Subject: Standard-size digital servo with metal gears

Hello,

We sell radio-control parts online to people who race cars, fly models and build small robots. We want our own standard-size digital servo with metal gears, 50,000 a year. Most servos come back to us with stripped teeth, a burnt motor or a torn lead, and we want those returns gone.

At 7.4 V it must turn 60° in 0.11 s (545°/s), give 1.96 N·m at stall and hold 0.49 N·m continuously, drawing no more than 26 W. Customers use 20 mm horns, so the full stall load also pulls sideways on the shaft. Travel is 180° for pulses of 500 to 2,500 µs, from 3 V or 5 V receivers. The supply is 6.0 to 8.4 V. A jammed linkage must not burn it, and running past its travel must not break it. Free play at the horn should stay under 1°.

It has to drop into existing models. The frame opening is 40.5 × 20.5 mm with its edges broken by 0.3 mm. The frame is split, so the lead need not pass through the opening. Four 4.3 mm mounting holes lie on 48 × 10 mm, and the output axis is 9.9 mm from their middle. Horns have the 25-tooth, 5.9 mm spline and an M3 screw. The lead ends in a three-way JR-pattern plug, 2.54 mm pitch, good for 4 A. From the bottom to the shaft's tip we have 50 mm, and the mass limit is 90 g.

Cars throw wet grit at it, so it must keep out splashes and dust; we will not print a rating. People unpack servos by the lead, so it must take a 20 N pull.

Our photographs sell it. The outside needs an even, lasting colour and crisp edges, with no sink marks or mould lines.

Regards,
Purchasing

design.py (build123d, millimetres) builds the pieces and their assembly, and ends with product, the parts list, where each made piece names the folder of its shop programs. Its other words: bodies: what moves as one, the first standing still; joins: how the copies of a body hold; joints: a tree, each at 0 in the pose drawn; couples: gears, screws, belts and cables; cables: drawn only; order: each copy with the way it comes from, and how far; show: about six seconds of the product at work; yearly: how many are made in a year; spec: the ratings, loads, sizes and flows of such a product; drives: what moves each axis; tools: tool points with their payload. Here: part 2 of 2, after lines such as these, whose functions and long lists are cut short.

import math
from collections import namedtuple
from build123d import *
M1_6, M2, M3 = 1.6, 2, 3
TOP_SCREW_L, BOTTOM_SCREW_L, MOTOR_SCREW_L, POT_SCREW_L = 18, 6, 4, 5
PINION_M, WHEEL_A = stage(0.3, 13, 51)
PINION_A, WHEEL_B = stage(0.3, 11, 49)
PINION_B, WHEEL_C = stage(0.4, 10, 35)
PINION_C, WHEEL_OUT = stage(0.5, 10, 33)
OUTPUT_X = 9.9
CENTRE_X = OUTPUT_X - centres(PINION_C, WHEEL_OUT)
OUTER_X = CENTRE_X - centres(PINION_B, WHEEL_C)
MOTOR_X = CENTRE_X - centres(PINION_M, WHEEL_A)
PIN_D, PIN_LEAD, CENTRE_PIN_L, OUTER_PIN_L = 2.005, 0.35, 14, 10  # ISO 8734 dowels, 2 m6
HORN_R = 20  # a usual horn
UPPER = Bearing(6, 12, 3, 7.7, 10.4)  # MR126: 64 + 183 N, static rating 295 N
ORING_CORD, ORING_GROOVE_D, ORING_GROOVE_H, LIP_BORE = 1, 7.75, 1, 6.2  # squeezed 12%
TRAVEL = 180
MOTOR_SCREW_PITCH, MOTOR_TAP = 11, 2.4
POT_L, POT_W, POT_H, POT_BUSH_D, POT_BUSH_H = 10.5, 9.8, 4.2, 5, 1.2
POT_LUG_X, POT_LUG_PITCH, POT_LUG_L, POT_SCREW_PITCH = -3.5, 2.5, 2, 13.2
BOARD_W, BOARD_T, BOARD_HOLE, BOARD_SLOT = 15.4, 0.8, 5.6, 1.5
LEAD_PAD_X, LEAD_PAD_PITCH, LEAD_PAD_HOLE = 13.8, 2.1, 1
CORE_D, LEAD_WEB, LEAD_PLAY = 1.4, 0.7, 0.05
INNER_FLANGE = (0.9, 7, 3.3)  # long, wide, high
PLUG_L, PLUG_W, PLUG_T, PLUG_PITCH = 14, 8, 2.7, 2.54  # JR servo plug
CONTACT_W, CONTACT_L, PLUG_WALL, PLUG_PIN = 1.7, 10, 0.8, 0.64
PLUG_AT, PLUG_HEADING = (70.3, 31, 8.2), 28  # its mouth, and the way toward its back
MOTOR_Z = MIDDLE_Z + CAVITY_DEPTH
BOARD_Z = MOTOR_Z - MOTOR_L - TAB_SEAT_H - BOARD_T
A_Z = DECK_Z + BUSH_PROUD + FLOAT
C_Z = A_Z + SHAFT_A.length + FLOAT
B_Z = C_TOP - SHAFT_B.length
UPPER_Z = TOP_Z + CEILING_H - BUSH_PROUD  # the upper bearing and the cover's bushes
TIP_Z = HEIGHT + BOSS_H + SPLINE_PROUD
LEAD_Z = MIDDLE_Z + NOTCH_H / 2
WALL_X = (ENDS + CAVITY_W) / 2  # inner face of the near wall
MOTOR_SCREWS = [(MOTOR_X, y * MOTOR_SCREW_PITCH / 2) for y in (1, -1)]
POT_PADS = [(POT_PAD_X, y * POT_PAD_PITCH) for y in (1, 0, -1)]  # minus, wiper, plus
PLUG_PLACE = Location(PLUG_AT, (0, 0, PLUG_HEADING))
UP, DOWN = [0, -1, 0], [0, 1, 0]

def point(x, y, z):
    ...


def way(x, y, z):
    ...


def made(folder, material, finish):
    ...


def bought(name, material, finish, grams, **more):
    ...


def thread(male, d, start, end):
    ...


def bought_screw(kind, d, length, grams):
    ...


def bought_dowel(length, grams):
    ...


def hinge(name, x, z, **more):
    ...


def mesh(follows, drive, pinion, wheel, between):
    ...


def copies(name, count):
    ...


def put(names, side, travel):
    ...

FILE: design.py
COIL = [(30.2, 3, 9.5), (32.2, 14.4, 7.5), (34.1, 24.3, 5.5), (36.7, 33.6, 4), (41.6, 43.5, 2.8), (49.6, 54, 2.1), (59.8, 60.9, 2.1), (72.1, 65.1, 2.1), (82.1, 64.2, 2.1),
        (89.6, 58.4, 2.1), (94.4, 48.4, 2.1), (96.6, 36.6, 2.1), (95.2, 25.6, 2.1), (90.5, 16.8, 2.1), (83.2, 10, 2.1), (73.8, 7.7, 2.1), (64.4, 9.2, 2.1), (57, 14, 2.1),
        (52.3, 22.5, 2.1), (50.4, 32.5, 2.1), (53, 43.3, 2.1), (58.6, 51.4, 2.1), (66.9, 56.8, 2.1), (76.6, 57.7, 2.1), (84.3, 54.7, 2.1), (87.9, 48.2, 2.1), (87.3, 39.4, 2.1),
        (83.2, 31.1, 2.1), (76.4, 24.7, 2.1), (69.1, 24, 2.1), (64.5, 28.6, 2.1), (64.3, 36.4, 2.1), (68.4, 44.1, 2.1), (75, 48.5, 3), (81.5, 48.5, 6), (86.3, 44.5, 8)]
POT_LOOP = [(10.5, 13.6, 1, 1, 0), (14.5, 10.5, 1, 0, -1), (10.5, 7.3, 0.8, -1, 0)]  # x, z, spread across, and the way along x and z


def lead_core(k, finish):
    """One core of the flat lead, from its pad on the board to its contact; k is 1, 0 or -1. The cores are drawn without their web"""
    y = k * CORE_D
    back = [-math.cos(math.radians(PLUG_HEADING)), -math.sin(math.radians(PLUG_HEADING)), 0]
    through = [["case", point(LEAD_PAD_X, k * LEAD_PAD_PITCH, BOARD_Z + BOARD_T), way(0.4, 0, 1)],
               ["case", point(WALL_X - INNER_FLANGE[0], y, LEAD_Z), way(1, 0, 0)],
               ["case", point(WALL_X + 7, y, LEAD_Z), way(1, 0, 0)]]
    for before, here, after in zip([point(WALL_X + 11, 0, LEAD_Z)] + COIL, COIL, COIL[1:] + [(85.8, 38.8, 8.2)]):
        through.append(["case", [here[0], here[1], here[2] + y], [b - a for a, b in zip(before, after)]])
    for x in (PLUG_L, PLUG_WALL + CONTACT_L):
        through.append(["case", list((PLUG_PLACE * Pos(x, 0, k * PLUG_PITCH)).position), back])
    return {"d": CORE_D, "finish": finish, "through": through}


def pot_wire(k, finish):
    """From a lug of the potentiometer to its pad, with a loop that lets the board be lifted out."""
    y = (1 - k) * POT_LUG_PITCH
    through = [["case", point(OUTPUT_X + POT_LUG_X, y, MOTOR_Z - POT_H - POT_LUG_L), DOWN]]
    through += [["case", point(x, y * spread, z), way(dx, 0, dz)] for x, z, spread, dx, dz in POT_LOOP]
    through += [["case", point(*POT_PADS[k], BOARD_Z + BOARD_T), DOWN]]
    return {"d": 0.7, "finish": finish, "through": through}


ALUMINIUM, STAINLESS, DARK = "aluminium 6061-T6", "stainless steel 420", "#26343a anodised aluminium"
TOUGH, BAR_SHEET, GREASED = "alloy steel 42CrMo4", "aluminium 5052-H32", "greased steel"
MOTOR_OHMS, VOLTS = 1.15, 7.4
MOTOR = f"coreless DC motor 17.4 x 22.1, {VOLTS} V, 20300 rpm, 3.3 mNm/A, {MOTOR_OHMS} ohm, knurled shaft 2"
UPPER_BEARING, LOWER_BEARING = "ball bearing MR126, 6 x 12 x 3, open, greased", "ball bearing 685, 5 x 11 x 3, open, greased"
POT = "servo potentiometer 10 mm, 5k linear, 220 deg, split shaft 3 with flats"
PLUG = "JR servo plug, 3 ways at 2.54, crimp sockets, 8.4 V 4 A"
RATED, STALL, SPEED = 0.49, 1.96, 545  # N m, N m, degrees a second

product = {
    "name": "Digital servo, coreless, metal gears",
    "yearly": 50000,
    "pieces": {
        "Top cover": made("top_cover", ALUMINIUM, DARK),
        "Middle case": made("middle_case", ALUMINIUM, "#dcb092 anodised aluminium"),
        "Bottom cover": made("bottom_cover", ALUMINIUM, DARK),
        "Gasket": made("gasket", "silicone", "#d2371e rubber"),
        "Label": made("label", "PET", "#f8643c plastic"),
        "Grommet": made("grommet", "silicone", "black rubber"),
        "Bridge": made("bridge", ALUMINIUM, "aluminium"),
        "Motor pinion": made("motor_pinion", "brass C360", "brass"),
        "Wheel A": made("wheel_a", STAINLESS, GREASED),
        "Pinion A": made("pinion_a", STAINLESS, GREASED),
        "Wheel B": made("wheel_b", TOUGH, GREASED),
        "Pinion B": made("pinion_b", STAINLESS, GREASED),
        "Wheel C": made("wheel_c", TOUGH, GREASED),
        "Pinion C": made("pinion_c", STAINLESS, GREASED),
        "Output gear": made("output_gear", STAINLESS, "stainless steel"),
        "Pin bush": made("pin_bush", "phosphor bronze", "bronze"),
        "Cover bush": made("cover_bush", "phosphor bronze", "bronze"),
        "Clamp bar": made("clamp_bar", BAR_SHEET, "aluminium"),
        "Clamp cushion": made("clamp_cushion", "silicone", "grey rubber"),
        "Board": made("board", "FR4", "red"),
        "Thermal pad": made("thermal_pad", "silicone", "grey rubber"),
        "Motor can": bought(MOTOR, "steel", "nickel", 22, threads=[thread(False, M1_6, [0, y, 0], [0, y, -MOTOR_TAP]) for _, y in MOTOR_SCREWS]),
        "Motor rotor": bought(MOTOR, "steel", "copper", 2.5),
        "Potentiometer body": bought(POT, "PBT-GF30", "black plastic", 0.8),
        "Potentiometer shaft": bought(POT, "brass", "brass", 0.42),
        "Upper bearing inner": bought(UPPER_BEARING, "bearing steel", "steel", 0.4),
        "Upper bearing outer": bought(UPPER_BEARING, "bearing steel", "steel", 0.85),
        "Lower bearing inner": bought(LOWER_BEARING, "bearing steel", "steel", 0.35),
        "Lower bearing outer": bought(LOWER_BEARING, "bearing steel", "steel", 0.8),
        "O-ring": {"bought": f"ORING {UPPER.bore}x{ORING_CORD}", "material": "rubber NBR", "finish": "black rubber"},
        "Centre pin": bought_dowel(CENTRE_PIN_L, 0.35),
        "Outer pin": bought_dowel(OUTER_PIN_L, 0.25),
        "Top screw": bought_screw("pan head", M2, TOP_SCREW_L, 0.45),
        "Bottom screw": bought_screw("pan head", M2, BOTTOM_SCREW_L, 0.22),
        "Motor screw": bought_screw("pan head", M1_6, MOTOR_SCREW_L, 0.11),
        "Potentiometer screw": bought_screw("wide head", M2, POT_SCREW_L, 0.2),
        "Plug": bought(PLUG, "PA6", "black plastic", 0.2),
        "Contact": bought(PLUG, "brass", "gold", 0.07),
    },
    "bodies": {
        "case": ["Middle case-1"],
        "output": ["Output gear-1", "Upper bearing inner-1", "Lower bearing outer-1", "Potentiometer shaft-1"],
        "gear C": ["Wheel C-1", "Pinion C-1"],
        "gear B": ["Wheel B-1", "Pinion B-1"],
        "gear A": ["Wheel A-1", "Pinion A-1"],
        "rotor": ["Motor rotor-1", "Motor pinion-1"],
    },
    "joins": [
        ["Pin bush-1", "Middle case-1", "press"], ["Pin bush-2", "Bridge-1", "press"], ["Centre pin-1", "Pin bush-1", "press"], ["Outer pin-1", "Pin bush-2", "press"],
        ["Cover bush-1", "Top cover-1", "press"], ["Cover bush-2", "Top cover-1", "press"],
        ["Lower bearing outer-1", "Output gear-1", "press"], ["Motor pinion-1", "Motor rotor-1", "press"],
        *[[f"Pinion {gear}-1", f"Wheel {gear}-1", "press"] for gear in "ABC"],  # the stub teeth carry the torque
        ["Board-1", "Motor can-1", "solder"], ["Label-1", "Top cover-1", "glue"], ["Thermal pad-1", "Bottom cover-1", "glue"], ["Clamp cushion-1", "Clamp bar-1", "glue"],
    ],
    "joints": [
        hinge("output", OUTPUT_X, UPPER_Z, range=[-TRAVEL / 2, TRAVEL / 2]),  # the controller's; the stop lug meets at 100, the potentiometer ends at 110
        hinge("gear C", CENTRE_X, C_Z), hinge("gear B", OUTER_X, B_Z), hinge("gear A", CENTRE_X, A_Z), hinge("rotor", MOTOR_X, MOTOR_Z),
    ],
    "couples": [
        mesh("gear C", "output", PINION_C, WHEEL_OUT, ["Pinion C-1", "Output gear-1"]),
        mesh("gear B", "gear C", PINION_B, WHEEL_C, ["Pinion B-1", "Wheel C-1"]),
        mesh("gear A", "gear B", PINION_A, WHEEL_B, ["Pinion A-1", "Wheel B-1"]),
        mesh("rotor", "gear A", PINION_M, WHEEL_A, ["Motor pinion-1", "Wheel A-1"]),
    ],
    "drives": [{"joint": "output", "by": ["Motor can-1", "Motor rotor-1"], "rated": RATED, "peak": STALL, "speed": SPEED, "brake": False}],
    "tools": [{"on": "Output gear-1", "at": point(OUTPUT_X + HORN_R, 0, TIP_Z), "payload_kg": 2.5}],  # 5 kg cm, at the hole of the user's horn, which is not drawn
    # Rails: V+, 6.0 to 8.4 V from the receiver, by the red and brown cores (22 AWG) to J1; 3.4 A rms at most at stall and 3.8 A turning slowly under load, against the plug's 4 A;
    #        +5V, 15 mA from regulator U2, for controller U1 and the potentiometer.
    # Motor: H-bridge Q1 to Q4 (12 A each), soldered straight to its tabs. Two timer outputs chop the low switches at 100 kHz, alike in both directions.
    #        Shunt R10 and U1's comparator end every pulse at 4.1 A, whatever the supply; with the winding's 25 uH the mean is 3.7 A, the peak torque.
    #        U1 also reads that current and V+, shortens the pulses to hold the lead's mean to 3.5 A,
    #        and after 0.6 s of stall (10 K in the winding) folds the limit back to the lasting 1.0 A.
    #        A reversal's braking current, 5.5 A at most, circles in the bridge and not through the lead.
    # Sensor: potentiometer, by three wires to its pads and U1's converter.
    # Command: orange core through input transistor Q7 to U1, 500 to 2500 us; high from 1.5 V, so 3 V and 5 V receivers both work.
    # There is no brake, fan or stop button: cutting the supply removes the torque.
    "cables": [
        lead_core(1, "#ff9a3c plastic"), lead_core(0, "#f0322d plastic"), lead_core(-1, "#7a3530 plastic"),
        pot_wire(0, "black plastic"), pot_wire(1, "white plastic"), pot_wire(2, "red plastic"),
    ],
    "order": [
        {"put": ["Middle case-1"]},
        put("Pin bush-1", UP, 10),
        put("Centre pin-1", UP, 15),
        {"group": "motor", "steps": [{"put": ["Motor can-1", "Motor rotor-1"]}, put("Motor pinion-1", UP, 8)]},
        put("@motor", DOWN, 30),
        put(["Potentiometer body-1", "Potentiometer shaft-1"], DOWN, 35),
        {"group": "clamp", "steps": [{"put": ["Clamp bar-1"]}, put("Clamp cushion-1", UP, 5)]},
        put("@clamp", DOWN, 25),
        put(copies("Potentiometer screw", 2), DOWN, 25),
        # Grease: 0.3 g of lithium-complex PAO grease with MoS2, NLGI 2 (friction 0.08), on both pins, in the pinions' bores and on their ends
        # as each gear goes on, then in all four meshes, both bearings and on the O-ring.
        {"group": "A", "steps": [{"put": ["Wheel A-1"]}, put("Pinion A-1", UP, 5)]},
        put("@A", UP, 18),
        {"group": "bridge", "steps": [{"put": ["Bridge-1"]}, put("Pin bush-2", UP, 8), put("Outer pin-1", UP, 12)]},
        put("@bridge", UP, 18),
        put(copies("Motor screw", 2), UP, 20),
        {"group": "output", "steps": [{"put": ["Output gear-1"]}, put(["Lower bearing inner-1", "Lower bearing outer-1"], DOWN, 8)]},
        put("@output", UP, 15),
        {"group": "B", "steps": [{"put": ["Wheel B-1"]}, put("Pinion B-1", UP, 8)]},
        put("@B", UP, 20),
        {"group": "C", "steps": [{"put": ["Wheel C-1"]}, put("Pinion C-1", DOWN, 8)]},
        put("@C", UP, 20),
        put(["Upper bearing inner-1", "Upper bearing outer-1"], UP, 12),
        put("O-ring-1", UP, 10),  # not yet squeezed, it passes the spline freely
        put("Gasket-1", UP, 25),
        {"group": "top", "steps": [{"put": ["Top cover-1"]}, put(copies("Cover bush", 2), DOWN, 18)]},
        put("@top", UP, 25),
        put(copies("Top screw", 4), UP, 25),
        put("Board-1", DOWN, 10),
        put("Grommet-1", DOWN, 12),
        put("Gasket-2", DOWN, 10),
        {"group": "bottom", "steps": [{"put": ["Bottom cover-1"]}, put("Thermal pad-1", UP, 8)]},
        put("@bottom", DOWN, 10),
        put(copies("Bottom screw", 4), DOWN, 12),
        put("Label-1", UP, 10),
        put(["Plug-1", *copies("Contact", 3)], [0, 0, 1], 15),  # comes crimped on the lead, which goes in with the board and the grommet
    ],
    "show": [
        {"move": {"output": TRAVEL / 2}, "seconds": 1.2}, {"move": {"output": -TRAVEL / 2}, "seconds": 2},
        {"move": {"output": 30}, "seconds": 1.2}, {"move": {"output": -30}, "seconds": 0.8}, {"move": {"output": 0}, "seconds": 0.8},
    ],
    "spec": {
        "grams": 84, "volts": VOLTS, "watts": 26,
        "loads": [{"joint": "output", "newton_metres": STALL}],
    },
}
